Subject: robot buggy for our school courses

We run coding and electronics courses in several hundred schools, and we own, lend out and mend everything the pupils use. We need a small four-wheeled robot buggy that pupils first put together and then program. We want 3,000 a year, at no more than 45 euros each with the battery but without the controller.

It takes a mikromedia or clicker 2 controller, which plugs in with two rows of 26 pins at 2.54 mm pitch, rows 55.88 mm apart, and needs up to 75 N to push home. It also takes three mikroBUS modules, 25.4 mm wide, two looking ahead and one behind. Pushing a module in takes 25 N. Controller and modules weigh 0.1 kg together. Two antennas on SMA bulkhead jacks go high on the body. We want head, tail and turn lamps, and screw terminals for an outside supply. Somebody will connect 12 V there, and that must do no harm.

The car must fit a box of 160 x 120 x 95 mm and weigh at most 260 g without the controller. It drives indoors at 0.4 m/s, turns on the spot in a maze lane 200 mm wide, and clears 12 mm cable covers. It runs on one 3.7 V rechargeable cell, for 1.25 hours with the motors at full current, counted for the motors alone. It charges overnight from any USB port, by our mini-B leads.

Children will lean on it: allow 30 N down on the roof, and 30 N sideways at roof height.

The benches have soldering irons, cutters and small screwdrivers, nothing else. Our trainers change tyres, cells and motors with the same tools. A tyre or a cell should take ten minutes.

We assume you have the usual model workshop and electronics line, and suppliers for sheet metal, mouldings, turned parts, rubber, castings, bare boards and catalogue components.

**Design reasoning**

**Hands load it more than driving does**

With its controller the car weighs about 0.34 kg, so each wheel carries 0.34 x 9.81 / 4 = 0.83 N. Pushing the controller home adds 75 / 4 = 19 N a wheel. The structure is therefore sized for hands: 75 N on the deck, 25 N on a module socket, and 30 N down or sideways at the roof. The drive is sized for turning on the spot.

**Turning in a 200 mm lane**

Steered front wheels need a servo and linkage, and cannot turn the car on the spot. Driving only the rear pair saves two motors but fails. The front tyres must slide sideways 57.5 mm from the rear axle, while the rear tyres push at half the 89 mm track. They would need 57.5 / 44.5 = 1.3 times the grip they have.

So all four wheels are driven, and the car turns by running its two sides at different speeds. The bumpers' corners have a 16 mm radius, which keeps the swept circle to 162 mm.

**The circuit board is the car**

The motors, lamps, charger and sockets need a circuit board in any case. A moulded body would add a tool. At an assumed 20,000 euros, that is 6.70 euros a car in the first year, too much of 45. Bent sheet needs no such tool, but it must be insulated from the circuits and fixed with extra hardware.

I make deck, body and brackets from 1.6 mm FR4, slotted together and soldered. The pupils' irons are then the only assembly tool for the body, and the brackets can carry current. The price aim settles this choice.

**Wheels, motors and deck height**

N20 gearmotors at 75:1 give 200 rpm. On 42 mm wheels that is 132 mm x 200 / 60 = 0.44 m/s. A 36 mm wheel would give 0.38 m/s and leave 9.6 mm under the car, so it fails twice.

At a friction of 0.75 a loaded tyre slips at 0.75 x 0.83 N x 21 mm = 0.013 N m. The motor is rated at 0.015 N m, and gives about 0.038 N m at the drivers' 0.4 A limit. It can slip its tyre, so it can turn the car.

The motors hang 0.2 mm under the deck. Each motor's end cap seats on a lengthwise rail, and its gearbox is screwed to a small plate. The plate hangs from an ear of the deck that reaches into the hollow wheel. The solder tags go through the rail, which carries the motor current, so no motor needs a wire.

With the controller being pushed in, a motor plate lifts its ear with 23 N. At the ear's root that gives 23 x 8.1 / 5.76 = 32 MPa, which is small for FR4.

**A flat cell under the deck**

Four motors at 0.4 A for 1.25 hours need 2.0 Ah. A round 18650 cell holds that, but under a deck 26.2 mm up it would leave less than 8 mm of ground clearance. A 2,000 mAh pouch is 7 mm thick. It lies across the car on the two rails' straps, in a bay 8.8 mm deep, with 1.8 mm left for swelling. The straps' lower edges are 14.2 mm above the floor.

The rails' towers hold the cell fore and aft. From below, a bare pouch would be open to cutters and screwdrivers, and a tab soldered beside it could set it alight. So a hard cover of 1.6 mm FR4 lies against the straps, 12.6 mm above the floor. Two M2 screws, sunk flush, hold it to nuts soldered on the deck. Its two spacers, 0.3 mm from the cell's ends, shut the cell in. Between the rails, a screwdriver held at a slant can still reach the pouch's front and rear edges. From the side, one held level can reach the cell's ends, through the gaps of over 5 mm between each spacer and the tyres. Before release the cover needs upright edges that close these ways in and let the leads out.

**Modules that look ahead**

Modules lying flat on the deck would look at the ceiling. Each gets an upright plate instead, two at the front and one at the rear. The front pair stand 29 mm apart, so 25.4 mm modules fit side by side. The rest of the rear end holds the terminals, switch and charging port.

Pushing a module in puts 25 N x 15 mm = 375 N mm on the plate's foot, or 52 MPa over its 17 x 1.6 mm section. The solder is worse off: 375 / 1.6 = 234 N, shared by eight joints a face. Each land of the deck therefore runs down a plated half-hole at the slot's edge, which anchors it.

The lamps stand in pairs on four small upright boards in the bumpers.

**A body that takes a hand**

Two side panels stand over the tyres, joined by a flat bar that also holds the antennas. Under 30 N at its middle the bar sees 30 x 94.8 / 4 / 6.4 = 111 MPa. It sags about 5 mm if its ends turn freely, and less as soldered.

A 30 N sideways push is shared by both panels through the bar. The rear tabs take 60% of it: 0.6 x 15 x 51.7 = 465 N mm, or 195 MPa over 5.6 x 1.6 mm. FR4 bears about 350 MPa.

**Tyres changed without a tool**

The hub has a slit D bore that springs onto the motor shaft and pulls off by hand, at an estimated 20 N. The rubber tyre is stretched over a raised band on the hub. A grub screw would need a metal insert, and a screwdriver at every change.

**Making 3,000**

All eight kinds of board are routed, with no form tooling, and all but the cell's cover are etched. The router sets the details: slots have round ends and are longer than their tabs, and each tab has 0.5 mm reliefs at its root so that its shoulder seats.

Only the wheel justifies moulds. One hub and one tyre serve all four corners, 12,000 of each a year. The hub is injection moulded in ABS, with 1 degree of draft on its rim and boss. The tyre is compression moulded in natural rubber round a loose ring, which leaves it hollow.

**Supply and the one cable**

USB and the outside supply each reach the charger through a diode, then through a guard that opens above 5.6 V and bears 24 V. Terminals for 5 V and 3.3 V would have no such guard, and a wire in the wrong one could do harm. So the supply input is the only terminal block, and the controller and modules are fed through their sockets. Charging at 0.25 A stays below the 0.5 A that an ordinary USB port gives.

The slide switch works transistors, because it is rated at 0.3 A and the car can draw 2.6 A. The only cable is the cell's own lead. It runs under the right rear motor to a plug behind the rails.

**From our line to the classroom**

We fit the deck's components, lamp boards and motor sets, and glue the spacers to the cell's cover. Each side's two motors are soldered and screwed to their rail and plates, run on a test supply, and lifted into the deck from below.

The pupils solder the socket plates and the body. They slide the cell in from the right, screw its cover on from below, plug the cell in and push the wheels on. No joint is soldered with the cell aboard.

To change a cell, a trainer pulls the plug and the two right wheels, and unscrews the cell's cover.

**Check against the brief**

The model doesn't yet have the upright edges of the cell's cover, the half-holes at the panels' slots, the bar's lands for the antenna nuts, the gearboxes' film, the motors' screwed mounting or the joints that an iron can free one at a time.

- Box: met, 139 x 108.5 x 84 mm in 160 x 120 x 95 mm.
- Mass: 238 g by estimate: gearmotors 40, cell 37, the rest about 161. That leaves 22 g for the motors' screwed mounting, the cover's edges and the gearboxes' film, so the car must be weighed with them.
- Speed: 0.44 m/s at the motor's rating. To be tested on a low cell.
- Turning lane: met, 162 mm swept in 200 mm.
- Ground clearance: to be tested. On unloaded tyres it is 12.6 mm under the cell's cover, whose screws lie flush. The tyres' sag may take 0.6 mm of that, to be checked on the loaded car. Climbing onto a cable cover is to be tested too.
- Running time: to be tested. For the motors alone the cell's rated capacity gives 2.0 Ah / 1.6 A = 1.25 h, with no margin. A worn cell holds less, so the drivers' limit must come down from 0.4 A. With every load at its rating it is 2.0 / 2.6 = 0.77 h.
- Overnight charge: 2.0 / 0.25 = 8 h plus the final taper. To be tested. An unpowered hub's port need give only 0.1 A. The car draws more, and at 0.1 A a charge would take 20 h, so the buyer must say whether any are used.
- 12 V on the terminals: met, by the guard's 24 V rating. The car has no other terminals than the supply input.
- Lamps and mini-B port: met, by two white, two red and four yellow LEDs and a mini-B socket.
- Controller, modules and antennas: the interfaces are met, by two rows of 26 pins 55.88 mm apart, three pairs of 8-pin rows and two 6.5 mm holes. The deck bears the 75 N, with 32 MPa at its ears and 75 x 57.5 / 8 / 27.3 = 20 MPa between the axles, of about 350. The gearboxes' bushes under that push, and the socket plates' solder joints under 25 N, are to be tested.
- Roof loads: the laminate bears both at the sections worked above. A rear panel tab's solder takes 465 / 1.6 = 291 N, and its slot lacks the socket plates' half-holes. The panels' slots must get them. The panel tabs' solder is then to be tested, and so are the strips of panel above and below the bar's slot, only about 2 mm high.
- Tools: met for putting the car together, with irons and small screwdrivers. The nuts of the antenna jacks can only be made finger-tight, as the benches have no spanner. The bar needs lands to solder them to.
- Tyre and cell in ten minutes: to be tested.
- Motor change: missed. The cell comes out first, then at least the motor's two tags and its plate's tab must be unsoldered, and the benches have no solder pump. Before release the motors need a screwed mounting, and joints that an iron can free one at a time. The extra parts have to be priced.
- Price: not costed, and still to be worked out against the 45 euros. Routed boards without a body tool, catalogue gearmotors and one wheel for all corners serve it.

The gearboxes are open, so floor dust will shorten their life. Each needs a wrap of thin film.

design.py (build123d, millimetres) builds the pieces and their assembly, and ends with product, the parts list, where each made piece names the folder of its shop programs. Its other words: bodies: what moves as one, the first standing still; joins: how the copies of a body hold; joints: a tree, each at 0 in the pose drawn; holds_by: the pair that keeps a setting, or hand, or load; stops: copies that meet at the end of a range; rolls: how it runs on the floor; cables: drawn only; order: each copy with the way it comes from, and how far; show: about six seconds of the product at work; along: threaded on before the wire is fixed; carries: the load of its use; yearly: how many are made in a year; spec: the ratings, loads, sizes and flows of such a product; drives: what moves each axis; tools: tool points with their payload. Part 1 of 2:

FILE: design.py
"""A four-wheel, skid-steered robot car whose chassis and body are circuit boards, slotted together and soldered.

The nose points to -y, the car's left side is +x, and the main board is centred over the origin.
"""
import math

from build123d import *


# ---- All boards
T = 1.6  # laminate
SLOT = 1.8  # width of a slot that takes a board
SLOT_ENDS = 1.5  # a slot is this much longer than its tab: 1 for its round ends, 0.5 of play
HALF_HOLE = 0.8  # where a slot carries current, each land runs to its edge and down a plated half-hole, which the solder fills
RELIEF = 0.5  # radius routed into the root of a tab, so that its shoulder seats
LEAD_IN = 0.5  # chamfer on the tip of a tab
TAB_L = 4.8  # tabs that the buyer solders
FOOT_L = 3.6  # tabs that the maker solders
PITCH = 2.54
SIDES = (1, -1)  # left, right

# ---- Running gear
WHEEL_D = 42
AXLE_Z = WHEEL_D / 2
WHEELBASE = 57.5
TRACK = 89
MID = 1.25  # half-way between the axles
AXLES = (MID - WHEELBASE / 2, MID + WHEELBASE / 2)
WHEELS = {"front left": (1, AXLES[0]), "rear left": (1, AXLES[1]), "front right": (-1, AXLES[0]), "rear right": (-1, AXLES[1])}
WHEEL_TURNS = (165, 100, 40, 250)

# ---- Main board
LENGTH = 139
WIDTH = 108.5
DECK_W = 64
AXLE_DROP = 5.2  # from the underside to the axles
DECK_LOW = AXLE_Z + AXLE_DROP
DECK_TOP = DECK_LOW + T
BUMPER_IN = 54.25  # from MID to the edge that faces the wheels
BUMPER_OUT = LENGTH / 2 - MID
BUMPER_R = 16
BUMPER_CORNER_X = 38.5  # centre of that radius
LIP_W = 57
NOTCH_X, NOTCH_W, NOTCH_DEEP = 21.5, 14, 2.5  # for the finger on the switch
USB_NOTCH_W, USB_NOTCH_DEEP = 9, 1.2  # under the USB socket's mouth
EAR_X, EAR_W = 43, 13.5  # the ears that reach into the wheels
LUG_X, LUG_W = 37, 6.4  # the lugs that hold the cell's cover
CORNER_R = 1

# ---- Side panel: y along the car, heights above the main board
PANEL_X = 48.2
PANEL_TAB_W = 5.6
PANEL_TABS = (MID - 58.75, MID + 58.75)
# Runs of tangent arcs: the heading at the first point, and the points
ROOF = (78, [(-62.5, 0), (-42, 25), (-27.5, 35), (5, 54), (60.5, 44.5)])
TAIL = (-83, [ROOF[1][-1], (60, 32), (61, 12), (64.5, 0)])
ARCHES = (108, [(55, 0), (13.5, 12.5), (-11, 12.5), (-52.5, 0)])
PILLAR = (18.5, 25.2)  # between the windows
WINDOW_TOP = (53, [(-24, 28), (-6.5, 42.3), (PILLAR[0], 48.7)])
WINDOW_SILL = (-124, [(PILLAR[0], 29.5), (-8.5, 23), WINDOW_TOP[1][0]])
REAR_WINDOW = [(PILLAR[1], 49), (37.5, 47), (49, 42.3), (50.3, 35.5), (45.5, 27.3), (36, 30.8), (PILLAR[1], 31.5)]  # corner, arc, corner ...
PANEL_HOLE_D, PANEL_HOLE_PITCH = 3, 12
PANEL_HOLE_PAIRS = [(-45.7, 16.8, 45), (29.4, 51.6, 0), (54.8, 19.5, 90)]  # middle and direction of each pair
BAR_Y, BAR_HIGH = 13.2, 51.7
PANEL_SLOTS = [(BAR_Y, BAR_HIGH, 0), (-18.9, 37.8, 45), (sum(PILLAR) / 2, 37.6, 90), (54.8, 37.6, 90)]

# ---- Top bar
BAR_W = 15
BAR_TAB_W, BAR_TAB_L = 10, 4.4
ANTENNA_D, ANTENNA_APART = 6.5, 69.5  # take SMA bulkhead jacks, 1/4-36
BAR_SLOT_L, BAR_SLOT_APART = 6.5, 44.5

# ---- Socket plate, to the mikroBUS standard: two rows of 8 at 2.54 pitch, 22.86 apart
PLATE_W, PLATE_H, PLATE_R = 28, 29, 2.5
CREST_W, CREST_H, CREST_SLOPE = 13, 1.5, 2
PLATE_FOOT_W = 17
PLATE_SLOT_ENDS = 1.2  # leaves the foot 0.1 of play each way, so that each contact faces its own land
FINGER_PITCH, FINGER_W = 2, 1.2  # eight contacts on each face of the foot
BUS_ROWS, BUS_WAYS, BUS_HIGH = 22.86, 8, 15
PLATES = [(14.5, -45.3, -1), (-14.5, -45.3, -1), (-14.5, 45.3, 1)]  # x, y and the way it faces

# ---- Lamp board
LAMP_X, LAMP_Y = 36.4, 58  # LAMP_Y from MID
LAMP_APART, LAMP_HIGH, LAMP_HUMP_R, LAMP_VALLEY_R = 7.6, 3.9, 3.6, 1.2
LAMP_FOOT_W, LAMP_FINGERS_APART, LAMP_FINGER_W = 9, 4.2, 3
LAMP_BOARDS = [(side * LAMP_X, MID + way * LAMP_Y, way) for way in (-1, 1) for side in SIDES]
LED_D, LED_H, LED_FLANGE_D, LED_FLANGE_H, LED_HOLE = 5, 8.6, 5.8, 1, 0.9
LEAD_W, LEAD_L = 0.5, 2.8  # leads as clipped

# ---- Gearmotor N20, as sold
MOTOR_W, MOTOR_H, GEARBOX_L, CAN_L = 12, 10, 9, 15
SHAFT_D, SHAFT_FLAT, SHAFT_L, SHAFT_IN = 3, 2.5, 10, 4.5
FLAT_L = 8  # the flat ends in a shoulder, which is the wheel's stop
BOSS_D, BOSS_H = 4, 0.8
SCREWS_APART, SCREW_D, SCREW_PITCH, SCREW_DEEP = 9, 1.6, 0.35, 2.1
SCREW_L, SCREW_HEAD_D, SCREW_HEAD_H = 3.5, 2.8, 0.8  # 1.9 of thread engages
CAP_L, TAIL_D, TAIL_L = 1.2, 5, 1  # the plastic end cap, with a + beside the plus tag
TAGS_APART, TAG_T, TAG_W, TAG_L = 8, 0.4, 1.8, 3

# ---- Motor plate and motor rail
MOTOR_TAB_W = 8
MOTOR_PLATE_BELOW = 6  # below the axle
SCREW_HOLE = 1.8
PILOT_PLAY = 0.2  # round the gearbox's boss and the motor's tail
RAIL_X = 14.5
MOTOR_X = RAIL_X + T / 2 + CAN_L + GEARBOX_L  # the gearbox's face: the end cap seats on the rail, and this spaces the motor plate
MOTOR_SLOT = 2.1  # the motor plate's slot takes up 0.25 each way in the motor's length
RAIL_TAB_W, RAIL_FINGERS_APART, RAIL_FINGER_W = 9.5, 4.6, 3.6
RAIL_DEEP = 12
TOWER_W = 13.5  # the rail's two ends, which take the motors
BAY_DEEP = 8.8  # leaves the cell 1.8 to swell, a quarter of its thickness
TAG_SLOT = (0.8, 2.4)

# ---- Cell cover: it lies against the rails' lower edges, and its two spacers shut the cell in
COVER_LOW = DECK_LOW - RAIL_DEEP - T
COVER_X = 33.3  # its screws and spacers, which leave the cell 0.3 at each end
SPACER_D, COVER_HOLE = 4, 2.2
COVER_SCREW_D, COVER_SCREW_PITCH, COVER_SCREW_L = 2, 0.4, 20
COVER_HEAD_D, COVER_HEAD_H = 3.8, 1.2  # countersunk, flush with the cover
COVER_NUT_W, COVER_NUT_H = 4, 1.6

# ---- Cell 674361, as sold
CELL_T, CELL_W, CELL_L, CELL_BOARD_L, CELL_BOARD_T = 7, 43, 62, 4.5, 3.6  # over its tape and its folded protection board
CELL_Z = DECK_LOW - BAY_DEEP
CELL_SEAM = 0.4  # the fold across its tail
WIRE_D = 1.3  # AWG 22, UL 1061
LEAD_Z = AXLE_Z - MOTOR_H / 2 - 0.7 * WIRE_D  # where the leads pass under the motor, above the rails' lower edges

# ---- Hub: z along the axle, from the middle of the tyre
HUB_D = 27
HUB_FACE = MOTOR_X + SHAFT_L - TRACK / 2
HUB_WALL = 1.8
HUB_EDGE_R, HUB_FACE_R = 0.5, 1
BAND_H, BAND_W = 0.8, 4  # the tyre's beads sit either side of it
DISH_D, DISH_PAD_D, DISH_DEEP = 21.5, 6.5, 0.2
HUB_BOSS_D = 5.3
HUB_BOSS_END = HUB_FACE - FLAT_L  # pushed home, it stops on the shaft's shoulder, 0.4 off the motor plate
GRIP_L, BORE_TIGHT = 2.5, 0.08  # the free end of the slit boss is this much under the 3 mm shaft: about 20 N puts the wheel on or draws it
BORE_CORNER_R, BORE_CORNERS_APART, BORE_CORNER_Y = 0.6, 1.8, 0.5  # there the D's corners are rounded out, clear of the shaft's
BORE_PLAY = 0.04  # beyond the grip the bore only guides, and its whole flat drives
BORE_LEAD = 0.4  # on the round of the bore; the flat keeps its end face for the stop
SLIT_W, SLIT_R = 1, 7.3
TEETH, TOOTH_H = 12, 2.8  # round the inner edge
DRAFT = 1

# ---- Tyre
TYRE_W = 19
TYRE_STRETCH = 0.7  # its beads are this much under the hub's diameter
MOUTH_R, FLANK_R, SHOULDER_R, SHOULDER_IN = 15, 18.5, 20.4, 1.7
GROOVES, GROOVE_W, GROOVE_DEEP, GROOVE_WAVE = 20, 1.8, 1.1, 0.7
SEAM_W = 0.4  # the mould's seam, round the middle of the tread
TYRE_WALL = 2.3  # hollow

# ---- Sockets, terminals and switch, as sold
STRIP_W, STRIP_H, STRIP_MOUTH, STRIP_DEEP = 2.5, 8.5, 0.9, 6.5
STRIP_TAIL, STRIP_LEG, STRIP_HOLE, STRIP_TIGHT = 3, (0.25, 0.6), 1, 0.04
HOST_ROWS, HOST_WAYS = 55.88, 26  # the mikromedia and clicker 2 pattern
HOST_H, HOST_FOOT, HOST_TAIL = 9.5, 0.25, 2.3
TERMINAL_L, TERMINAL_W, TERMINAL_H, TERMINAL_PIN, TERMINAL_HOLE = 5.5, 6.2, 8.5, 0.8, 1.1
TERMINAL_AT = (5.6, 49.4, 90)  # the supply input: x, y and turn; wires enter from -y as built
USB_AT = (5.6, 63.6)  # USB mini-B receptacle
USB_W, USB_H, USB_BACK, USB_FRONT, USB_SHEET, USB_PEGS = 7.7, 3.9, 3.35, 5.85, 0.4, 4.4
SWITCH_AT = (22.2, 64.3)
SWITCH_L, SWITCH_W, SWITCH_H, SWITCH_PEGS, SWITCH_SHEET = 9, 3.6, 3.5, 6.8, 0.3
LEVER_W, LEVER_L, LEVER_TRAVEL = 1.5, 2, 2
USB_PEG_HOLE, SWITCH_PEG_HOLE, PEG_D = 1, 0.9, 0.8
# The JST XH socket lies under the board behind the rails' ends and opens to the right. Its plug stands on the car's middle line,
# with 15 free to the cell in front and all free behind, for finger and thumb
XH_AT = (12, 41.5)
XH_PITCH, XH_W, XH_H, XH_BACK, XH_FRONT, XH_DEEP, XH_WALL, XH_PIN, XH_HOLE = 2.5, 7.4, 6.1, 2.3, 9.2, 6, 0.8, 0.64, 1
PLUG_L, PLUG_TIGHT = 7.5, 0.04
PLUG_X = XH_AT[0] - XH_FRONT + XH_DEEP - PLUG_L  # where the leads enter it

UP = (Align.CENTER, Align.CENTER, Align.MIN)
DOWN = (Align.CENTER, Align.CENTER, Align.MAX)


def pair(apart):
    return (-apart / 2, apart / 2)


def row(ways, pitch=PITCH):
    return [(k - (ways - 1) / 2) * pitch for k in range(ways)]


def heading(degrees):
    return Vector(math.cos(math.radians(degrees)), math.sin(math.radians(degrees)))


def spot(x, y, turn=0):
    return Location((x, y, 0), (0, 0, turn))


def arcs(start, points):
    """A run of arcs, each tangent to the one before."""
    way = heading(start)
    with BuildLine() as run:
        for a, b in zip(points, points[1:]):
            way = TangentArc(a, b, tangent=way) % 1
    return run.line


def near(sketch, points):
    """The sketch's corners at these points."""
    return [sketch.vertices().sort_by_distance((*p, 0))[0] for p in points]


def with_tabs(blank, places, width, length):
    """The blank with a solder tab at each place. A place lies on the shoulder, and its +y runs out along the tab."""
    with BuildSketch() as tabbed:
        add(blank)
        with Locations(*places):
            Polygon((width / 2, 0), (width / 2, length - LEAD_IN), (width / 2 - LEAD_IN, length), (LEAD_IN - width / 2, length), (-width / 2, length - LEAD_IN), (-width / 2, 0), align=None)
            with Locations(*[(x, 0) for x in pair(width + 2 * RELIEF)]):
                Circle(RELIEF, mode=Mode.SUBTRACT)
    return tabbed.sketch


# Slots of the main board: x, y, direction and the width of the tab that each takes
PANEL_SEATS = [(side * PANEL_X, y, 90, PANEL_TAB_W) for side in SIDES for y in PANEL_TABS]
MOTOR_SEATS = [(side * (MOTOR_X + T / 2), y, 90, MOTOR_TAB_W) for side, y in WHEELS.values()]
RAIL_SEATS = [(side * RAIL_X, y, 90, RAIL_TAB_W) for side, y in WHEELS.values()]
PLATE_SEATS = [(x, y, 0, PLATE_FOOT_W) for x, y, _ in PLATES]
LAMP_SEATS = [(x, y, 0, LAMP_FOOT_W) for x, y, _ in LAMP_BOARDS]
PANEL_HOLES = [(y + s * heading(turn).X, h + s * heading(turn).Y) for y, h, turn in PANEL_HOLE_PAIRS for s in pair(PANEL_HOLE_PITCH)]


def make_main_board():
    with BuildSketch() as bumper:
        with Locations((0, BUMPER_OUT - BUMPER_R)):
            SlotCenterToCenter(2 * BUMPER_CORNER_X, 2 * BUMPER_R)
        Rectangle(2 * WIDTH, 2 * BUMPER_IN, mode=Mode.SUBTRACT)
    with BuildPart() as board:
        with BuildSketch() as plan:
            with Locations(spot(0, MID), spot(0, MID, 180)):
                add(bumper.sketch)
            with Locations((0, MID)):
                Rectangle(DECK_W, 2 * BUMPER_IN)
                Rectangle(2 * LUG_X, LUG_W)
            with Locations(*[(0, y) for y in AXLES]):
                Rectangle(2 * EAR_X, EAR_W)
            Rectangle(LIP_W, LENGTH)
            with Locations((NOTCH_X, LENGTH / 2)):
                Rectangle(NOTCH_W, 2 * NOTCH_DEEP, mode=Mode.SUBTRACT)
            fillet([v for v in plan.vertices() if abs(abs(v.X) - BUMPER_CORNER_X) > 0.01], CORNER_R)
            with Locations((USB_AT[0], LENGTH / 2)):
                Rectangle(USB_NOTCH_W, 2 * USB_NOTCH_DEEP, mode=Mode.SUBTRACT)
            fillet(near(plan, [(USB_AT[0] + x, LENGTH / 2 - deep) for x in pair(USB_NOTCH_W) for deep in (0, USB_NOTCH_DEEP)]), RELIEF)
        extrude(amount=T)
        with BuildSketch():
            for seats, ends, width in ((PANEL_SEATS + RAIL_SEATS + LAMP_SEATS, SLOT_ENDS, SLOT), (PLATE_SEATS, PLATE_SLOT_ENDS, SLOT), (MOTOR_SEATS, MOTOR_SLOT, MOTOR_SLOT)):
                for x, y, turn, tab in seats:
                    with Locations(spot(x, y, turn)):
                        SlotOverall(tab + ends, width)
            for seats, ways, pitch in ((PLATE_SEATS, BUS_WAYS, FINGER_PITCH), (LAMP_SEATS, 2, LAMP_FINGERS_APART), (RAIL_SEATS, 2, RAIL_FINGERS_APART)):
                with Locations(*[spot(x, y, turn) for x, y, turn, _ in seats]):
                    with GridLocations(pitch, SLOT, ways, 2):
                        Circle(HALF_HOLE / 2)
            for at, apart, hole in ((spot(0, MID), 2 * COVER_X, COVER_HOLE), (spot(*TERMINAL_AT), PITCH, TERMINAL_HOLE), (spot(*USB_AT), USB_PEGS, USB_PEG_HOLE), (spot(*SWITCH_AT), SWITCH_PEGS, SWITCH_PEG_HOLE), (spot(*XH_AT, 90), XH_PITCH, XH_HOLE)):
                with Locations(at):
                    with GridLocations(apart, 0, 2, 1):
                        Circle(hole / 2)
        extrude(amount=T, mode=Mode.SUBTRACT)
    return board.part


def make_side_panel():
    with BuildSketch() as blank:
        with BuildLine():
            for run in (ROOF, TAIL, ARCHES):
                add(arcs(*run))
            Line(TAIL[1][-1], ARCHES[1][0])
            Line(ARCHES[1][-1], ROOF[1][0])
        make_face()
    with BuildSketch() as front_window:
        with BuildLine():
            add(arcs(*WINDOW_TOP))
            Line(WINDOW_TOP[1][-1], WINDOW_SILL[1][0])
            add(arcs(*WINDOW_SILL))
        make_face()
        fillet(near(front_window, [WINDOW_TOP[1][0], WINDOW_TOP[1][-1], WINDOW_SILL[1][0]]), CORNER_R)
    with BuildSketch() as rear_window:
        with BuildLine():
            for k in (0, 2, 4):
                ThreePointArc(*REAR_WINDOW[k:k + 3])
            Line(REAR_WINDOW[-1], REAR_WINDOW[0])
        make_face()
        fillet(rear_window.vertices(), CORNER_R)
    with BuildPart() as panel:
        extrude(with_tabs(blank.sketch, [spot(y, 0, 180) for y in PANEL_TABS], PANEL_TAB_W, TAB_L), amount=T, dir=(0, 0, 1))
        with BuildSketch():
            add([front_window.sketch, rear_window.sketch])
            with Locations(*[spot(*at) for at in PANEL_SLOTS]):
                SlotOverall(BAR_TAB_W + SLOT_ENDS, SLOT)
            with Locations(*PANEL_HOLES):
                Circle(PANEL_HOLE_D / 2)
        extrude(amount=T, dir=(0, 0, 1), mode=Mode.SUBTRACT)
    return panel.part


def make_top_bar():
    shoulder = PANEL_X - T / 2
    with BuildSketch() as blank:
        Rectangle(2 * shoulder, BAR_W)
    with BuildPart() as bar:
        extrude(with_tabs(blank.sketch, [spot(side * shoulder, 0, -90 * side) for side in SIDES], BAR_TAB_W, BAR_TAB_L), amount=T)
        with BuildSketch():
            with GridLocations(ANTENNA_APART, 0, 2, 1):
                Circle(ANTENNA_D / 2)
            with GridLocations(BAR_SLOT_APART, 0, 2, 1):
                SlotOverall(BAR_SLOT_L, SLOT)
        extrude(amount=T, mode=Mode.SUBTRACT)
    return bar.part


def make_socket_plate():
    with BuildSketch() as blank:
        RectangleRounded(PLATE_W, PLATE_H, PLATE_R, align=(Align.CENTER, Align.MIN))
        crest = [(CREST_W / 2 + CREST_SLOPE, PLATE_H), (CREST_W / 2, PLATE_H + CREST_H), (-CREST_W / 2, PLATE_H + CREST_H), (-CREST_W / 2 - CREST_SLOPE, PLATE_H)]
        Polygon(*crest, align=None)
        fillet(near(blank, crest), PLATE_R)
    with BuildPart() as plate:
        extrude(with_tabs(blank.sketch, [spot(0, 0, 180)], PLATE_FOOT_W, TAB_L), amount=T)
        with BuildSketch():
            with Locations((0, BUS_HIGH)):
                with GridLocations(BUS_ROWS, PITCH, 2, BUS_WAYS):
                    Circle(STRIP_HOLE / 2)
        extrude(amount=T, mode=Mode.SUBTRACT)
    return plate.part


def make_lamp_board():
    valley = LAMP_HIGH + math.sqrt((LAMP_HUMP_R + LAMP_VALLEY_R) ** 2 - (LAMP_APART / 2) ** 2)
    with BuildSketch() as blank:
        Rectangle(LAMP_APART + 2 * LAMP_HUMP_R, LAMP_HIGH, align=(Align.CENTER, Align.MIN))
        with Locations(*[(x, LAMP_HIGH) for x in pair(LAMP_APART)]):
            Circle(LAMP_HUMP_R)
        Polygon((-LAMP_APART / 2, LAMP_HIGH), (LAMP_APART / 2, LAMP_HIGH), (0, valley), align=None)
        with Locations((0, valley)):
            Circle(LAMP_VALLEY_R, mode=Mode.SUBTRACT)
    with BuildPart() as board:
        extrude(with_tabs(blank.sketch, [spot(0, 0, 180)], LAMP_FOOT_W, FOOT_L), amount=T)
        with BuildSketch():
            with Locations(*[(x, LAMP_HIGH) for x in pair(LAMP_APART)]):
                with GridLocations(PITCH, 0, 2, 1):
                    Circle(LED_HOLE / 2)
        extrude(amount=T, mode=Mode.SUBTRACT)
    return board.part


def make_motor_plate():
    with BuildSketch() as blank:
        Rectangle(EAR_W, AXLE_DROP + MOTOR_PLATE_BELOW, align=(Align.CENTER, Align.MAX))
        fillet(blank.vertices().group_by(Axis.Y)[0], 2 * CORNER_R)
    with BuildPart() as plate:
        extrude(with_tabs(blank.sketch, [spot(0, 0)], MOTOR_TAB_W, FOOT_L), amount=T)
        with BuildSketch():
            with Locations((0, -AXLE_DROP)):  # the N20's face: boss and two M1.6 threads
                Circle((BOSS_D + PILOT_PLAY) / 2)
                with GridLocations(SCREWS_APART, 0, 2, 1):
                    Circle(SCREW_HOLE / 2)
        extrude(amount=T, mode=Mode.SUBTRACT)
    return plate.part


def make_motor_rail():
    with BuildSketch() as blank:
        Rectangle(WHEELBASE + TOWER_W, RAIL_DEEP, align=(Align.CENTER, Align.MAX))
        fillet(blank.vertices().group_by(Axis.Y)[0], 3 * CORNER_R)
        RectangleRounded(WHEELBASE - TOWER_W, 2 * BAY_DEEP, CORNER_R, mode=Mode.SUBTRACT)  # the cell's bay
    with BuildPart() as rail:
        extrude(with_tabs(blank.sketch, [spot(x, 0) for x in pair(WHEELBASE)], RAIL_TAB_W, FOOT_L), amount=T)
        with BuildSketch():
            with Locations(*[(x, -AXLE_DROP) for x in pair(WHEELBASE)]):  # the N20's tail and solder tags
                Circle((TAIL_D + PILOT_PLAY) / 2)
                with GridLocations(TAGS_APART, 0, 2, 1):
                    SlotOverall(TAG_SLOT[1], TAG_SLOT[0], rotation=90)
        extrude(amount=T, mode=Mode.SUBTRACT)
    return rail.part


def make_cell_cover():
    with BuildPart() as cover:
        with BuildSketch() as plan:
            Rectangle(DECK_W, CELL_W)
            Rectangle(2 * LUG_X, LUG_W)
            fillet(plan.vertices(), CORNER_R)
        extrude(amount=T)
        with GridLocations(2 * COVER_X, 0, 2, 1):
            Cylinder(COVER_HOLE / 2, T, align=UP, mode=Mode.SUBTRACT)
            Cone(COVER_SCREW_D / 2 + COVER_HEAD_H, COVER_SCREW_D / 2, COVER_HEAD_H, align=UP, mode=Mode.SUBTRACT)  # countersink
    return cover.part


def make_hub():
    slope = math.tan(math.radians(DRAFT))
    rim, floor = HUB_D / 2, HUB_FACE - HUB_WALL
    inner, tips = rim - HUB_WALL, -HUB_FACE - TOOTH_H
    bore = (SHAFT_D - BORE_TIGHT) / 2
    with BuildPart() as lead_in:
        with Locations((0, 0, HUB_BOSS_END)):
            Cone(bore + BORE_LEAD, bore - BORE_LEAD, 2 * BORE_LEAD, align=UP)
        split(bisect_by=Plane.XZ.offset(-BORE_CORNER_Y), keep=Keep.TOP)
    with BuildPart() as hub:
        with BuildSketch(Plane.XZ) as section:
            Polygon(
                (0, HUB_FACE), (0, HUB_BOSS_END), (HUB_BOSS_D / 2, HUB_BOSS_END), (HUB_BOSS_D / 2 + slope * (floor - HUB_BOSS_END), floor),
                (inner - slope * floor, floor), (inner - slope * tips, tips), (rim + slope * (tips + BAND_W / 2), tips),
                (rim, -BAND_W / 2), (rim + BAND_H - slope * BAND_W / 2, -BAND_W / 2), (rim + BAND_H, 0), (rim + BAND_H - slope * BAND_W / 2, BAND_W / 2), (rim, BAND_W / 2),
                (rim - slope * (HUB_FACE - BAND_W / 2), HUB_FACE), (DISH_D / 2, HUB_FACE), (DISH_D / 2 - DISH_DEEP, HUB_FACE - DISH_DEEP),
                (DISH_PAD_D / 2 + DISH_DEEP, HUB_FACE - DISH_DEEP), (DISH_PAD_D / 2, HUB_FACE), align=None)
            fillet(near(section, [(rim, HUB_FACE)]), HUB_FACE_R)
            fillet(near(section, [(inner, floor), (HUB_BOSS_D / 2, floor), *[(rim, z) for z in pair(BAND_W)]]), HUB_EDGE_R)
        revolve(axis=Axis.Z)
        gap = math.pi * HUB_D / TEETH / 2
        with BuildSketch(Plane.YZ.offset(inner - 1), mode=Mode.PRIVATE) as notch:
            with Locations((0, tips)):
                Trapezoid(gap, TOOTH_H, 90 - 5 * DRAFT, align=(Align.CENTER, Align.MIN))
            fillet(notch.vertices().group_by(Axis.Y)[-1], HUB_EDGE_R)
        between_teeth = extrude(notch.sketch, amount=HUB_WALL + 2, mode=Mode.PRIVATE)
        with PolarLocations(0, TEETH):
            add(between_teeth, mode=Mode.SUBTRACT)
        for start, over in ((HUB_BOSS_END, -BORE_TIGHT), (HUB_BOSS_END + GRIP_L, BORE_PLAY)):
            with BuildSketch(Plane.XY.offset(start)):  # D bore for the N20's shaft, slit so that it springs
                Circle((SHAFT_D + over) / 2)
                with Locations((0, SHAFT_FLAT - (SHAFT_D - over) / 2)):
                    Rectangle(SHAFT_D, SHAFT_D, align=(Align.CENTER, Align.MIN), mode=Mode.SUBTRACT)
                SlotOverall(SLIT_R, SLIT_W, align=(Align.MIN, Align.CENTER), rotation=-90)
            extrude(amount=HUB_FACE - start, mode=Mode.SUBTRACT)
        with BuildSketch(Plane.XY.offset(HUB_BOSS_END)):
            with Locations(*[(x, BORE_CORNER_Y) for x in pair(BORE_CORNERS_APART)]):
                Circle(BORE_CORNER_R)
        extrude(amount=GRIP_L, mode=Mode.SUBTRACT)
        add(lead_in.part, mode=Mode.SUBTRACT)
    return hub.part


def tyre_section(under):
    """The tyre's solid section, r against z, with its tread this far under the surface."""
    bead, side, crown = (HUB_D - TYRE_STRETCH) / 2, TYRE_W / 2, WHEEL_D / 2 - under
    shoulder = (SHOULDER_R - under, side - SHOULDER_IN)
    with BuildSketch() as section:
        with BuildLine():
            Polyline((bead, 0), (bead, HUB_FACE), (MOUTH_R, side), (FLANK_R, side))
            RadiusArc((FLANK_R, side), shoulder, 2 * SHOULDER_IN)
            TangentArc((crown, 0), shoulder, tangent=(0, 1))
            Line((crown, 0), (bead, 0))
        make_face()
        fillet(near(section, [(MOUTH_R, side), shoulder]), CORNER_R)
        mirror(about=Plane.XZ)
    return section.sketch


def tyre_room():
    """Section of the hollow between the beads, r against z."""
    bead, side = (HUB_D - TYRE_STRETCH) / 2, TYRE_W / 2 - TYRE_WALL
    corners = [(bead + TYRE_WALL, BAND_W / 2), (MOUTH_R + TYRE_WALL / 2, side), (SHOULDER_R - TYRE_WALL, side), (WHEEL_D / 2 - TYRE_WALL - 0.2, 0)]
    with BuildSketch() as room:
        Polygon((0, 0), (0, BAND_W / 2), *corners, align=None)
        fillet(near(room, corners[:3]), 0.8)
        mirror(about=Plane.XZ)
    return room.sketch


def tyre_groove():
    """One groove: an S across the tread, at +x."""
    reach = TYRE_W / 2 + 0.5
    with BuildPart() as groove:
        with BuildSketch(Plane.YZ.offset(FLANK_R - 1)):
            with BuildLine():
                for y in pair(GROOVE_W):
                    for way in SIDES:
                        ThreePointArc((y, 0), (y + way * GROOVE_WAVE, way * reach / 2), (y, way * reach))
                for z in pair(2 * reach):
                    Line((-GROOVE_W / 2, z), (GROOVE_W / 2, z))
            make_face()
        extrude(amount=WHEEL_D / 2 - FLANK_R + 2, dir=(1, 0, 0))
        revolve(Plane.XZ * tyre_section(GROOVE_DEEP), Axis.Z, mode=Mode.SUBTRACT)
        Cylinder(FLANK_R + 0.3, 4 * reach, mode=Mode.SUBTRACT)
    return groove.part


def tyre_envelope():
    """The tyre with its tread, before it is hollowed."""
    groove = tyre_groove()
    with BuildPart() as envelope:
        revolve(Plane.XZ * tyre_section(0), Axis.Z)
        with PolarLocations(0, GROOVES, start_angle=180 / GROOVES):
            add(groove, mode=Mode.SUBTRACT)
        with BuildSketch(Plane.XZ):
            with Locations((WHEEL_D / 2, 0)):
                RegularPolygon(SEAM_W / 2, 4)
        revolve(axis=Axis.Z, mode=Mode.SUBTRACT)
    return envelope.part


def make_tyre():
    with BuildPart() as tyre:
        add(tyre_envelope())
        revolve(Plane.XZ * tyre_room(), Axis.Z, mode=Mode.SUBTRACT)
    return tyre.part


# ---- Bought parts


def make_gearbox():
    with BuildPart() as gearbox:
        for z, thick in ((0, SCREW_DEEP), (-SHAFT_IN - 0.1, 0.5), (1 - GEARBOX_L, 1)):  # three plates
            with Locations((0, 0, z)):
                Box(MOTOR_W, MOTOR_H, thick, align=DOWN)
        with Locations(*[(s * (MOTOR_W / 2 - 1.1), s * (1.1 - MOTOR_H / 2), -0.5) for s in SIDES]):
            Cylinder(1, GEARBOX_L - 1, align=DOWN)  # posts
        with Locations((-1.8, -1.8, 0.8 - GEARBOX_L), (2.6, 1.9, 0.8 - GEARBOX_L)):
            Cylinder(2.5, 3.2, align=UP)
        Cylinder(BOSS_D / 2, BOSS_H, align=UP)
        Cylinder(SHAFT_D / 2 + 0.03, 2 * SCREW_DEEP, mode=Mode.SUBTRACT)
        with GridLocations(SCREWS_APART, 0, 2, 1):
            Cylinder(SCREW_D / 2, SCREW_DEEP, align=DOWN, mode=Mode.SUBTRACT)
    return gearbox.part


def make_motor():
    with BuildPart() as motor:
        with BuildSketch(Plane.XY.offset(-GEARBOX_L)):
            Circle(MOTOR_W / 2)
            Rectangle(MOTOR_W + 1, MOTOR_H, mode=Mode.INTERSECT)
        extrude(amount=CAP_L - CAN_L)
        with BuildSketch(Plane.XY.offset(CAP_L - GEARBOX_L - CAN_L)):  # the end cap
            Circle(MOTOR_W / 2 - 0.1)
            Rectangle(MOTOR_W, MOTOR_H - 0.2, mode=Mode.INTERSECT)
        extrude(amount=-CAP_L)
        with Locations((0, 0, -GEARBOX_L - CAN_L)):
            with Locations((TAGS_APART / 2, TAIL_D / 2)):
                for turn in (0, 90):
                    Box(1.5, 0.3, 0.2, rotation=(0, 0, turn), align=UP, mode=Mode.SUBTRACT)  # the +
            Cylinder(TAIL_D / 2, TAIL_L, align=DOWN)
            with GridLocations(TAGS_APART, 0, 2, 1):
                Box(TAG_T, TAG_W, TAG_L, align=DOWN)
    return motor.part


def make_motor_shaft():
    with BuildPart() as shaft:
        with Locations((0, 0, -SHAFT_IN)):
            Cylinder(SHAFT_D / 2, SHAFT_L + SHAFT_IN, align=UP)
        chamfer(shaft.edges().sort_by(Axis.Z)[-1], 0.2)
        with Locations((0, SHAFT_FLAT - SHAFT_D / 2, SHAFT_L - FLAT_L)):
            Box(SHAFT_D, SHAFT_D, SHAFT_L, align=(Align.CENTER, Align.MIN, Align.MIN), mode=Mode.SUBTRACT)
        with BuildSketch(Plane.XY.offset(-SHAFT_IN)):  # the last gear
            Circle(3.3)
            with PolarLocations(3.5, 22):
                Rectangle(0.9, 0.5)
        extrude(amount=SHAFT_IN - SCREW_DEEP - 0.2)
    return shaft.part


def make_motor_screw():
    with BuildPart() as screw:
        Cylinder(SCREW_HEAD_D / 2, SCREW_HEAD_H, align=UP)
        fillet(screw.edges().sort_by(Axis.Z)[-1], SCREW_HEAD_H / 2)
        Cylinder(SCREW_D / 2, SCREW_L, align=DOWN)
        chamfer(screw.edges().sort_by(Axis.Z)[0], 0.2)
        with Locations((0, 0, SCREW_HEAD_H)):
            for turn in (0, 90):
                Box(1.7, 0.4, 0.6, rotation=(0, 0, turn), align=DOWN, mode=Mode.SUBTRACT)
    return screw.part


def make_cover_spacer():
    with BuildPart() as spacer:
        Cylinder(SPACER_D / 2, RAIL_DEEP, align=UP)
        Cylinder(COVER_HOLE / 2, RAIL_DEEP, align=UP, mode=Mode.SUBTRACT)
    return spacer.part


def make_cover_screw():
    cone = (COVER_HEAD_D - COVER_SCREW_D) / 2
    with BuildPart() as screw:
        Cylinder(COVER_HEAD_D / 2, COVER_HEAD_H - cone, align=DOWN)
        with Locations((0, 0, cone - COVER_HEAD_H)):
            Cone(COVER_SCREW_D / 2, COVER_HEAD_D / 2, cone, align=DOWN)
        Cylinder(COVER_SCREW_D / 2, COVER_SCREW_L, align=DOWN)
        chamfer(screw.edges().sort_by(Axis.Z)[0], 0.2)
        for turn in (0, 90):
            Box(2, 0.4, 0.6, rotation=(0, 0, turn), align=DOWN, mode=Mode.SUBTRACT)
    return screw.part


def make_cover_nut():
    with BuildPart() as nut:
        with BuildSketch():
            RegularPolygon(COVER_NUT_W / 2, 6, major_radius=False, rotation=30)
            Circle(COVER_SCREW_D / 2, mode=Mode.SUBTRACT)
        extrude(amount=COVER_NUT_H)
    return nut.part


def make_cell():
    with BuildPart() as cell:
        with Locations((CELL_BOARD_L / 2, 0, 0)):
            Box(CELL_L - CELL_BOARD_L, CELL_W, CELL_T, align=UP)
        fillet(cell.edges().filter_by(Axis.X), 0.3 * CELL_T)
        fillet(cell.faces().sort_by(Axis.X)[-1].edges(), 0.8)
        with Locations((CELL_L / 2, 0, CELL_T / 2)):
            Box(CELL_SEAM, CELL_W, CELL_SEAM, rotation=(0, 45, 0), mode=Mode.SUBTRACT)
    return cell.part


def make_cell_protection():
    with BuildPart() as board:
        with Locations(((CELL_BOARD_L - CELL_L) / 2, 0, CELL_T / 2)):
            Box(CELL_BOARD_L, CELL_W - 1.5, CELL_BOARD_T)
        fillet(board.faces().sort_by(Axis.X)[0].edges(), 0.5)
    return board.part


def make_led():
    with BuildPart() as led:
        Cylinder(LED_FLANGE_D / 2, LED_FLANGE_H, align=UP)
        Cylinder(LED_D / 2, LED_H - LED_D / 2, align=UP)
        with Locations((0, 0, LED_H - LED_D / 2)):
            Sphere(LED_D / 2, arc_size1=0, align=UP)
        with GridLocations(PITCH, 0, 2, 1):
            Box(LEAD_W, LEAD_W, LEAD_L, align=DOWN)
    return led.part


def socket_strip(ways, low, high):
    with BuildPart() as strip:
        with Locations((0, 0, low)):
            Box(STRIP_W, ways * PITCH, high - low, align=UP)
        for size, deep, taper in ((STRIP_MOUTH, STRIP_DEEP, 0), (1.9 * STRIP_MOUTH, 0.45 * STRIP_MOUTH, 45)):
            with BuildSketch(Plane.XY.offset(high)):
                with GridLocations(0, PITCH, 1, ways):
                    Rectangle(size, size)
            extrude(amount=-deep, taper=taper, mode=Mode.SUBTRACT)
        with GridLocations(0, PITCH, 1, ways):
            Box(*[size - STRIP_TIGHT for size in STRIP_LEG], high, align=UP, mode=Mode.SUBTRACT)  # grip the contacts' stems
    return strip.part


def make_bus_socket():
    return socket_strip(BUS_WAYS, 0, STRIP_H)


def make_bus_contacts():
    with BuildPart() as contacts:
        with GridLocations(0, PITCH, 1, BUS_WAYS):
            Box(*STRIP_LEG, STRIP_TAIL, align=DOWN)
            Box(*STRIP_LEG, STRIP_H - STRIP_DEEP, align=UP)
    return contacts.part


def make_controller_socket():
    return socket_strip(HOST_WAYS, HOST_FOOT, HOST_H)


def make_controller_contacts():
    with BuildPart() as contacts:
        with Locations(*[((-1) ** k * HOST_TAIL / 2, y) for k, y in enumerate(row(HOST_WAYS))]):  # tails to left and right in turn
            Box(HOST_TAIL, STRIP_LEG[1], HOST_FOOT, align=UP)
        with GridLocations(0, PITCH, 1, HOST_WAYS):
            Box(*STRIP_LEG, HOST_H - STRIP_DEEP, align=UP)
    return contacts.part


def make_terminal_block():
    half = TERMINAL_W / 2
    with BuildPart() as block:
        with BuildSketch(Plane.YZ):
            Polygon((-half, 0), (half, 0), (half, 3.5), (1.6, TERMINAL_H), (-1.6, TERMINAL_H), (-2.4, 5), (-half, 4.6), align=None)
        extrude(amount=TERMINAL_L / 2, both=True)
        with GridLocations(PITCH, 0, 2, 1):
            with Locations((0, -half, 1)):
                Box(1.8, half + 1.2, 3, align=(Align.CENTER, Align.MIN, Align.MIN), mode=Mode.SUBTRACT)  # wire entry
            with Locations((0, half, 1.5)):
                Box(0.8, 1.2, 1.6, align=UP, mode=Mode.SUBTRACT)  # window in the back
            with Locations((0, 0, 3)):
                Cylinder(1.1, TERMINAL_H, align=UP, mode=Mode.SUBTRACT)
            Cylinder(TERMINAL_PIN / 2, 4, mode=Mode.SUBTRACT)
    return block.part


def make_terminal_clamps():
    with BuildPart() as clamps:
        with GridLocations(PITCH, 0, 2, 1):
            with Locations((0, 0, 1)):
                Cylinder(TERMINAL_PIN / 2, 4.5, align=DOWN)
                Box(1.8, 2.4, 3, align=UP)
            with Locations((0, 0, 1.4)):
                Box(1.2, 3, 2, align=UP, mode=Mode.SUBTRACT)
            with Locations((0, 0, 4)):
                Cylinder(1.05, TERMINAL_H - 4.6, align=UP)  # screw
            with Locations((0, 0, TERMINAL_H - 0.6)):
                Box(0.4, 3, 0.5, align=DOWN, mode=Mode.SUBTRACT)
    return clamps.part


def usb_mouth(inset):
    """The mini-B outline, x against z."""
    half = USB_W / 2
    with BuildSketch() as mouth:
        Polygon((-half + 0.5, 0), (half - 0.5, 0), (half - 0.5, 1.3), (half, 2), (half, USB_H), (-half, USB_H), (-half, 2), (-half + 0.5, 1.3), align=None)
        if inset:
            offset(amount=-inset, kind=Kind.INTERSECTION)
    return Plane.XZ.offset(USB_BACK) * mouth.sketch


def make_usb_shell():
    with BuildPart() as shell:
        extrude(usb_mouth(0), amount=USB_BACK + USB_FRONT, dir=(0, 1, 0))
        with Locations(*[(0, y, 0) for y in (-2.6, 2.85)]):
            Box(USB_W + 2.2, 1.2, USB_SHEET, align=UP)  # solder feet
        extrude(usb_mouth(USB_SHEET), amount=USB_BACK + USB_FRONT, dir=(0, 1, 0), mode=Mode.SUBTRACT)
        with BuildSketch(Plane.XY.offset(USB_H)):
            with Locations((0, 3)):  # spring lances: a tongue between two slits
                SlotOverall(4.4, 2.4, rotation=90)
                with Locations((0, 0.8)):
                    SlotOverall(5, 1.4, rotation=90, mode=Mode.SUBTRACT)
                with GridLocations(4.8, 0, 2, 1):
                    SlotOverall(3.2, 0.5, rotation=90)
            with Locations(*[(x, -0.6) for x in pair(5)]):
                Circle(0.35)  # staked to the insert here
        extrude(amount=-USB_SHEET, mode=Mode.SUBTRACT)
        with GridLocations(USB_PEGS, 0, 2, 1):
            Cylinder(PEG_D / 2, 1, align=DOWN)
    return shell.part


def make_usb_insert():
    with BuildPart() as insert:
        extrude(usb_mouth(USB_SHEET), amount=USB_BACK, dir=(0, 1, 0))
        with Locations((0, 0, 2.2)):
            Box(5, USB_FRONT - 0.8, 1.1, align=(Align.CENTER, Align.MIN, Align.CENTER))  # tongue
    return insert.part


def make_switch_body():
    with BuildPart() as body:
        with BuildSketch():
            Rectangle(SWITCH_L - 2 * SWITCH_SHEET, SWITCH_W)
        extrude(amount=SWITCH_H - SWITCH_SHEET)
        with Locations((0, SWITCH_W / 2, SWITCH_H / 2)):
            Box(LEVER_W + LEVER_TRAVEL, SWITCH_W, LEVER_W + 0.1, mode=Mode.SUBTRACT)
        with Locations((0, -SWITCH_W / 2, 0)):
            with GridLocations(2.5, 0, 3, 1):
                Box(0.6, 1.8, 0.3, align=(Align.CENTER, Align.MAX, Align.MIN))  # tails
        with GridLocations(SWITCH_PEGS, 0, 2, 1):
            Cylinder(PEG_D / 2, 1, align=DOWN)
    return body.part


def make_switch_cover():
    with BuildPart() as cover:
        with BuildSketch(Plane.XY.offset(SWITCH_H)):
            RectangleRounded(SWITCH_L, SWITCH_W, 0.6)
        extrude(amount=-SWITCH_SHEET)
        with Locations((0, 0, SWITCH_H)):
            with GridLocations(SWITCH_L - SWITCH_SHEET, 0, 2, 1):
                Box(SWITCH_SHEET, SWITCH_W / 2, SWITCH_H - 1, align=DOWN)  # clips over the body's ends
    return cover.part


def make_switch_lever():
    with BuildPart() as lever:  # at "off"
        with Locations((LEVER_TRAVEL / 2, 0.05, SWITCH_H / 2)):
            Box(LEVER_W, SWITCH_W / 2 + LEVER_L, LEVER_W, align=(Align.CENTER, Align.MIN, Align.CENTER))
    return lever.part


def make_battery_socket():
    with BuildPart() as socket:
        with Locations((0, XH_BACK, 0)):
            Box(XH_W, XH_BACK + XH_FRONT, XH_H, align=(Align.CENTER, Align.MAX, Align.MIN))
        with Locations((0, -XH_FRONT, XH_H / 2)):
            Box(XH_W - 2 * XH_WALL, XH_DEEP, XH_H - 2 * XH_WALL, align=(Align.CENTER, Align.MIN, Align.CENTER), mode=Mode.SUBTRACT)
        with Locations((0, -XH_FRONT, XH_H)):
            Box(XH_PITCH, XH_DEEP, XH_WALL, align=(Align.CENTER, Align.MIN, Align.MAX), mode=Mode.SUBTRACT)  # keyway
        with GridLocations(XH_PITCH, 0, 2, 1):
            Box(XH_PIN, XH_PIN, 3.4, align=DOWN)
    return socket.part


def make_battery_plug():
    with BuildPart() as plug:
        with Locations((0, XH_DEEP - XH_FRONT, XH_H / 2)):
            Box(XH_W - 2 * XH_WALL + PLUG_TIGHT, PLUG_L, XH_H - 2 * XH_WALL, align=(Align.CENTER, Align.MAX, Align.CENTER))
        with Locations((0, XH_DEEP - XH_FRONT, XH_H)):
            Box(XH_PITCH - 0.2, PLUG_L, XH_WALL, align=(Align.CENTER, Align.MAX, Align.MAX))  # key
        with Locations((0, XH_DEEP - XH_FRONT - PLUG_L, XH_H / 2)):
            Box(XH_W, 1, XH_H - 2 * XH_WALL, align=(Align.CENTER, Align.MIN, Align.CENTER))  # finger rim
    return plug.part


# ---- Places


def outward(side, x, y, z):
    """Upright along the car, its +z pointing out to that side."""
    return Plane((side * x, y, z), x_dir=(0, side, 0), z_dir=(side, 0, 0)).location


def facing(x, y, way, z=DECK_TOP):
    """A board upright across the car and centred on y, its top face to the front (-1) or rear (1)."""
    return Plane((x, y - way * T / 2, z), x_dir=(-way, 0, 0), z_dir=(0, way, 0)).location


def on_deck(x, y, turn=0):
    return Location((x, y, DECK_TOP), (0, 0, turn))

MOTOR_PLACES = [outward(side, MOTOR_X, y, AXLE_Z) for side, y in WHEELS.values()]
SHAFT_PLACES = [place * Rot(Z=turn) for place, turn in zip(MOTOR_PLACES, WHEEL_TURNS)]
WHEEL_PLACES = [place * Pos(Z=TRACK / 2 - MOTOR_X) for place in SHAFT_PLACES]
BUS_PLACES = [facing(*at) * Pos(x, BUS_HIGH, T) for at in PLATES for x in pair(BUS_ROWS)]
HOST_PLACES = [on_deck(side * HOST_ROWS / 2, MID) for side in SIDES]
INNER_LAMPS = [facing(x - math.copysign(LAMP_APART / 2, x), y, way) * Pos(0, LAMP_HIGH, T) for x, y, way in LAMP_BOARDS]
OUTER_LAMPS = [facing(x + math.copysign(LAMP_APART / 2, x), y, way) * Pos(0, LAMP_HIGH, T) for x, y, way in LAMP_BOARDS]
XH_PLACE = Plane((*XH_AT, DECK_LOW), x_dir=(0, 1, 0), z_dir=(0, 0, -1)).location

if __name__ == "__main__":
    panel, plate, lamp_board, motor_plate, rail = make_side_panel(), make_socket_plate(), make_lamp_board(), make_motor_plate(), make_motor_rail()
    hub, tyre, gearbox, motor, shaft, screw = make_hub(), make_tyre(), make_gearbox(), make_motor(), make_motor_shaft(), make_motor_screw()
    led, bus, bus_contacts, host, host_contacts = make_led(), make_bus_socket(), make_bus_contacts(), make_controller_socket(), make_controller_contacts()
    spacer, cover_screw, nut = make_cover_spacer(), make_cover_screw(), make_cover_nut()
    assembly = Compound(children=[
        Pos(0, 0, DECK_LOW) * make_main_board(),  # Main board-1
        *[outward(1, side * PANEL_X - T / 2, 0, DECK_TOP) * panel for side in SIDES],  # Side panel
        Pos(0, BAR_Y, DECK_TOP + BAR_HIGH - T / 2) * make_top_bar(),  # Top bar-1
        *[facing(*at) * plate for at in PLATES],  # Socket plate
        *[facing(*at) * lamp_board for at in LAMP_BOARDS],  # Lamp board
        *[outward(side, MOTOR_X, y, DECK_LOW) * motor_plate for side, y in WHEELS.values()],  # Motor plate
        *[outward(side, RAIL_X - T / 2, MID, DECK_LOW) * rail for side in SIDES],  # Motor rail
        Pos(0, MID, COVER_LOW) * make_cell_cover(),  # Cell cover-1
        *[place * hub for place in WHEEL_PLACES],  # Hub
        *[place * tyre for place in WHEEL_PLACES],  # Tyre
        *[place * gearbox for place in MOTOR_PLACES],  # Gearbox
        *[place * motor for place in MOTOR_PLACES],  # Motor
        *[place * shaft for place in SHAFT_PLACES],  # Motor shaft
        *[place * Pos(x, 0, T) * screw for place in MOTOR_PLACES for x in pair(SCREWS_APART)],  # Motor screw
        *[Pos(x, MID, COVER_LOW + T) * spacer for x in pair(2 * COVER_X)],  # Cover spacer
        *[Pos(x, MID, COVER_LOW) * Rot(X=180) * cover_screw for x in pair(2 * COVER_X)],  # Cover screw
        *[on_deck(x, MID) * nut for x in pair(2 * COVER_X)],  # Cover nut
        Pos(0, MID, CELL_Z) * make_cell(),  # Cell-1
        Pos(0, MID, CELL_Z) * make_cell_protection(),  # Cell protection-1
        XH_PLACE * make_battery_socket(),  # Battery socket-1
        XH_PLACE * make_battery_plug(),  # Battery plug-1
        *[place * led for place in INNER_LAMPS[:2]],  # White LED
        *[place * led for place in INNER_LAMPS[2:]],  # Red LED
        *[place * led for place in OUTER_LAMPS],  # Yellow LED
        *[place * bus for place in BUS_PLACES],  # Bus socket
        *[place * bus_contacts for place in BUS_PLACES],  # Bus contacts
        *[place * host for place in HOST_PLACES],  # Controller socket
        *[place * host_contacts for place in HOST_PLACES],  # Controller contacts
        on_deck(*TERMINAL_AT) * make_terminal_block(),  # Terminal block-1
        on_deck(*TERMINAL_AT) * make_terminal_clamps(),  # Terminal clamps-1
        on_deck(*USB_AT) * make_usb_shell(),  # USB socket-1
        on_deck(*USB_AT) * make_usb_insert(),  # USB insert-1
        on_deck(*SWITCH_AT) * make_switch_body(),  # Power switch-1
        on_deck(*SWITCH_AT) * make_switch_cover(),  # Switch cover-1
        on_deck(*SWITCH_AT) * make_switch_lever(),  # Switch lever-1
    ])


def copies(piece, count):
    return [f"{piece}-{k + 1}" for k in range(count)]


def put(*names, way, travel):
    return {"put": list(names), "from": list(way), "travel": travel}


def board(folder):
    return {"folder": folder, "material": "FR4", "finish": "green"}


def lamp_steps(n, inner, way):
    lamps = [put(name, way=(0, way, 0), travel=6) for name in (inner, f"Yellow LED-{n}")]
    return [{"group": f"lamps {n}", "steps": [{"put": [f"Lamp board-{n}"]}, *lamps]}, put(f"@lamps {n}", way=ABOVE, travel=12)]


def plate_steps(n, way):
    sockets = [put(f"Bus socket-{k}", f"Bus contacts-{k}", way=(0, way, 0), travel=6) for k in (2 * n - 1, 2 * n)]
    return [{"group": f"plate {n}", "steps": [{"put": [f"Socket plate-{n}"]}, *sockets]}, put(f"@plate {n}", way=ABOVE, travel=20)]


def drive_steps(n, side):
    """One side's motors seat on the marked face of their rail, each + to the rail's +. Their tags are soldered and their plates screwed on.
    The set is run on a test supply, where both shafts must turn the same way, and then goes up into the main board."""
    out, steps = (side, 0, 0), [{"put": [f"Motor rail-{n}"]}]
    for k in (2 * n - 1, 2 * n):
        steps += [put(f"Gearbox-{k}", f"Motor-{k}", f"Motor shaft-{k}", way=out, travel=8), put(f"Motor plate-{k}", way=out, travel=14),
                  put(f"Motor screw-{2 * k - 1}", f"Motor screw-{2 * k}", way=out, travel=12)]
    return [{"group": f"drive {n}", "steps": steps}, put(f"@drive {n}", way=BELOW, travel=20)]


def wheel_steps(n, side):
    out = (side, 0, 0)
    return [{"group": f"wheel {n}", "steps": [{"put": [f"Hub-{n}"]}, put(f"Tyre-{n}", way=out, travel=22)]}, put(f"@wheel {n}", way=out, travel=25)]


def cell_lead(k, finish):
    """From the protection board's rear corner, under the right rear motor and behind the rail's end into the plug: clear of the bay, and threaded through nothing."""
    x, y = (CELL_BOARD_L - CELL_L) / 2 - pair(1.2 * WIRE_D)[k], XH_AT[1] + pair(XH_PITCH)[k]
    way = [([x, MID + CELL_W / 2 - 7, CELL_Z + (CELL_T - CELL_BOARD_T) / 2], [0, 1, -1]),
           ([x, AXLES[1] - MOTOR_W / 2, LEAD_Z], [0, 1, 0]),
           ([x + 2, AXLES[1] + MOTOR_W / 3, LEAD_Z], [0.4, 1, 0]),
           ([-RAIL_X, y, AXLE_Z - 2], [1, 0, 0.5]),
           ([PLUG_X, y, DECK_LOW - XH_H / 2], [1, 0, 0])]
    return {"d": WIRE_D, "finish": finish, "through": [["chassis", at, along] for at, along in way]}


ABOVE, BELOW, DECK = (0, 0, 1), (0, 0, -1), "Main board-1"
INNER_LEDS = copies("White LED", 2) + copies("Red LED", 2)
GEARMOTOR = "N20 gear motor 75:1, 3 V 0.6 A, 200 rpm"
CELL = "lithium polymer pouch cell 674361, 3.7 V, 2000 mAh, with protection board and leads"
BUS_SOCKET = "pin socket 1x8, 2.54 mm pitch, through-hole, 3 A"
HOST_SOCKET = "pin socket 1x26, 2.54 mm pitch, surface mount, 3 A"
TERMINAL = "screw terminal block, 2 poles, 2.54 mm pitch, 6 A"
USB = "USB mini-B receptacle, surface mount, 5 V 1 A"
SWITCH = "slide switch SPDT, right angle, surface mount, 6 V 0.3 A"

product = {
    "name": "A four-wheel circuit-board robot car",
    "yearly": 3000,
    "pieces": {
        "Main board": board("main_board"),
        "Side panel": board("side_panel"),
        "Top bar": board("top_bar"),
        "Socket plate": board("socket_plate"),
        "Lamp board": board("lamp_board"),
        "Motor plate": board("motor_plate"),
        "Motor rail": board("motor_rail"),
        "Cell cover": board("cell_cover"),
        "Hub": {"folder": "hub", "material": "ABS", "finish": "white plastic"},
        "Tyre": {"folder": "tyre", "material": "rubber NR", "finish": "black rubber"},
        "Gearbox": {"bought": GEARMOTOR, "material": "brass", "finish": "brass", "grams": 3,
                    "threads": [{"male": False, "d": SCREW_D, "pitch": SCREW_PITCH, "from": [x, 0, 0], "to": [x, 0, -SCREW_DEEP]} for x in pair(SCREWS_APART)]},
        "Motor": {"bought": GEARMOTOR, "material": "steel", "finish": "zinc steel", "grams": 5.5},
        "Motor shaft": {"bought": GEARMOTOR, "material": "steel", "finish": "steel", "grams": 1.5},
        "Motor screw": {"bought": "precision pan head screw M1.6 x 3.5, JCIS 10-70 type 3, with locking patch", "material": "steel", "finish": "zinc steel", "grams": 0.08,
                        "threads": [{"male": True, "d": SCREW_D, "pitch": SCREW_PITCH, "from": [0, 0, 0], "to": [0, 0, -SCREW_L]}]},
        "Cover spacer": {"bought": "round spacer 4 x 12 mm, bore 2.2 mm", "material": "ABS", "finish": "black plastic", "grams": 0.1},
        "Cover screw": {"bought": "countersunk screw M2 x 20, cross recess", "material": "steel", "finish": "zinc steel", "grams": 0.45,
                        "threads": [{"male": True, "d": COVER_SCREW_D, "pitch": COVER_SCREW_PITCH, "from": [0, 0, -COVER_HEAD_H], "to": [0, 0, -COVER_SCREW_L]}]},
        "Cover nut": {"bought": "hexagon nut M2, brass", "material": "brass", "finish": "brass", "grams": 0.14,
                      "threads": [{"male": False, "d": COVER_SCREW_D, "pitch": COVER_SCREW_PITCH, "from": [0, 0, 0], "to": [0, 0, COVER_NUT_H]}]},
        "Cell": {"bought": CELL, "material": "foil pouch, lithium polymer", "finish": "silver foil", "grams": 36},
        "Cell protection": {"bought": CELL, "material": "circuit board under polyimide tape", "finish": "yellow tape", "grams": 1},
        "Battery socket": {"bought": "JST XH socket S2B-XH-A, 2 poles, 3 A", "material": "PA66, tinned brass", "finish": "white plastic", "grams": 0.4},
        "Battery plug": {"bought": "JST XH plug XHP-2, 2 poles, 3 A", "material": "PA66", "finish": "white plastic", "grams": 0.2},
        "White LED": {"bought": "LED 5 mm, white, 3 V 20 mA", "material": "epoxy", "finish": "clear", "grams": 0.3},
        "Red LED": {"bought": "LED 5 mm, red, 2 V 20 mA", "material": "epoxy", "finish": "#c8141e plastic", "grams": 0.3},
        "Yellow LED": {"bought": "LED 5 mm, yellow, 2 V 20 mA", "material": "epoxy", "finish": "#dcc414 plastic", "grams": 0.3},
        "Bus socket": {"bought": BUS_SOCKET, "material": "pbt, glass-filled", "finish": "black plastic", "grams": 0.6},
        "Bus contacts": {"bought": BUS_SOCKET, "material": "phosphor bronze", "finish": "tin", "grams": 0.06},
        "Controller socket": {"bought": HOST_SOCKET, "material": "pbt, glass-filled", "finish": "black plastic", "grams": 2.3},
        "Controller contacts": {"bought": HOST_SOCKET, "material": "phosphor bronze", "finish": "tin", "grams": 0.17},
        "Terminal block": {"bought": TERMINAL, "material": "PA66", "finish": "#6fbf7a plastic", "grams": 0.25},
        "Terminal clamps": {"bought": TERMINAL, "material": "brass, tinned", "finish": "tin", "grams": 0.45},
        "USB socket": {"bought": USB, "material": "brass, tinned", "finish": "tin", "grams": 0.6},
        "USB insert": {"bought": USB, "material": "PA66", "finish": "black plastic", "grams": 0.15},
        "Power switch": {"bought": SWITCH, "material": "PA66, tinned brass", "finish": "black plastic", "grams": 0.2},
        "Switch cover": {"bought": SWITCH, "material": "steel", "finish": "zinc steel", "grams": 0.1},
        "Switch lever": {"bought": SWITCH, "material": "pom", "finish": "black plastic", "grams": 0.02},
    },
    "bodies": {
        "chassis": [DECK],
        **{f"{name} wheel": [f"Hub-{n}", f"Tyre-{n}", f"Motor shaft-{n}"] for n, name in enumerate(WHEELS, 1)},
        "switch lever": ["Switch lever-1"],
    },
    "joins": [  # the cell has no join to the car: it lies on the rails, and their towers, the cover's two spacers and the main board, 1.8 above it, shut it in
        *[[name, DECK, "solder"] for piece, count in (("Side panel", 2), ("Socket plate", 3), ("Lamp board", 4), ("Motor plate", 4), ("Motor rail", 2), ("Cover nut", 2), ("Controller contacts", 2),
                                                      ("Terminal clamps", 1), ("USB socket", 1), ("Power switch", 1), ("Battery socket", 1)) for name in copies(piece, count)],
        *[["Top bar-1", name, "solder"] for name in copies("Side panel", 2)],
        *[[name, f"Socket plate-{k // 2 + 1}", "solder"] for k, name in enumerate(copies("Bus contacts", 6))],
        *[[name, f"Lamp board-{n}", "solder"] for n, inner in enumerate(INNER_LEDS, 1) for name in (inner, f"Yellow LED-{n}")],
        *[[name, f"Motor rail-{k // 2 + 1}", "solder"] for k, name in enumerate(copies("Motor", 4))],
        *[[f"Hub-{n}", f"Motor shaft-{n}", "press"] for n in (1, 2, 3, 4)],  # the slit boss springs onto the shaft up to its shoulder, and pulls off by hand; the flat drives
        *[[f"Hub-{n}", f"Tyre-{n}", "press"] for n in (1, 2, 3, 4)],  # the tyre is stretched over the hub's band
        *[[f"{kind} socket-{n}", f"{kind} contacts-{n}", "press"] for kind, count in (("Bus", 6), ("Controller", 2)) for n in range(1, count + 1)],
        *[[name, "Cell cover-1", "glue"] for name in copies("Cover spacer", 2)],  # so that they come off with the cover; its screws clamp them
        ["Cell protection-1", "Cell-1", "glue"],  # soldered to the cell's tabs and taped on, as sold
        ["Battery plug-1", "Battery socket-1", "press"],  # held by its contacts and its detent ribs, and drawn by hand
    ],
    "joints": [
        *[{"name": name, "type": "hinge", "on": "chassis", "moves": f"{name} wheel", "at": [side * TRACK / 2, y, AXLE_Z], "axis": [1, 0, 0]} for name, (side, y) in WHEELS.items()],
        {"name": "power", "type": "slide", "on": "chassis", "moves": "switch lever", "at": [*SWITCH_AT, DECK_TOP + SWITCH_H / 2], "axis": [-1, 0, 0], "range": [0, LEVER_TRAVEL],
         "holds_by": ["Switch lever-1", "Power switch-1"]},
    ],
    "stops": [{"joint": "power", "at": at, "between": ["Switch lever-1", "Power switch-1"]} for at in (0, LEVER_TRAVEL)],
    # The gearmotor idles at 0.04 A and stalls at 0.6 A with 0.06 N m; the drivers' limit of 0.4 A leaves 0.038 N m.
    # Loaded, the tyres slip at 0.013 N m each. The two drives of a side share one command
    "drives": [{"joint": name, "by": [f"Gearbox-{n}", f"Motor shaft-{n}"], "rated": 0.015, "peak": 0.038, "speed": 1200, "brake": False} for n, name in enumerate(WHEELS, 1)],
    "tools": [{"on": DECK, "at": [0, MID, DECK_TOP + HOST_H], "payload_kg": 0.1}],
    "rolls": {"along": [0, -1, 0], "wheels": [[name, f"Tyre-{n}"] for n, name in enumerate(WHEELS, 1)]},
    "carries": [{"on": copies("Controller socket", 2), "newtons": 75}],  # pushing the controller's 52 pins home
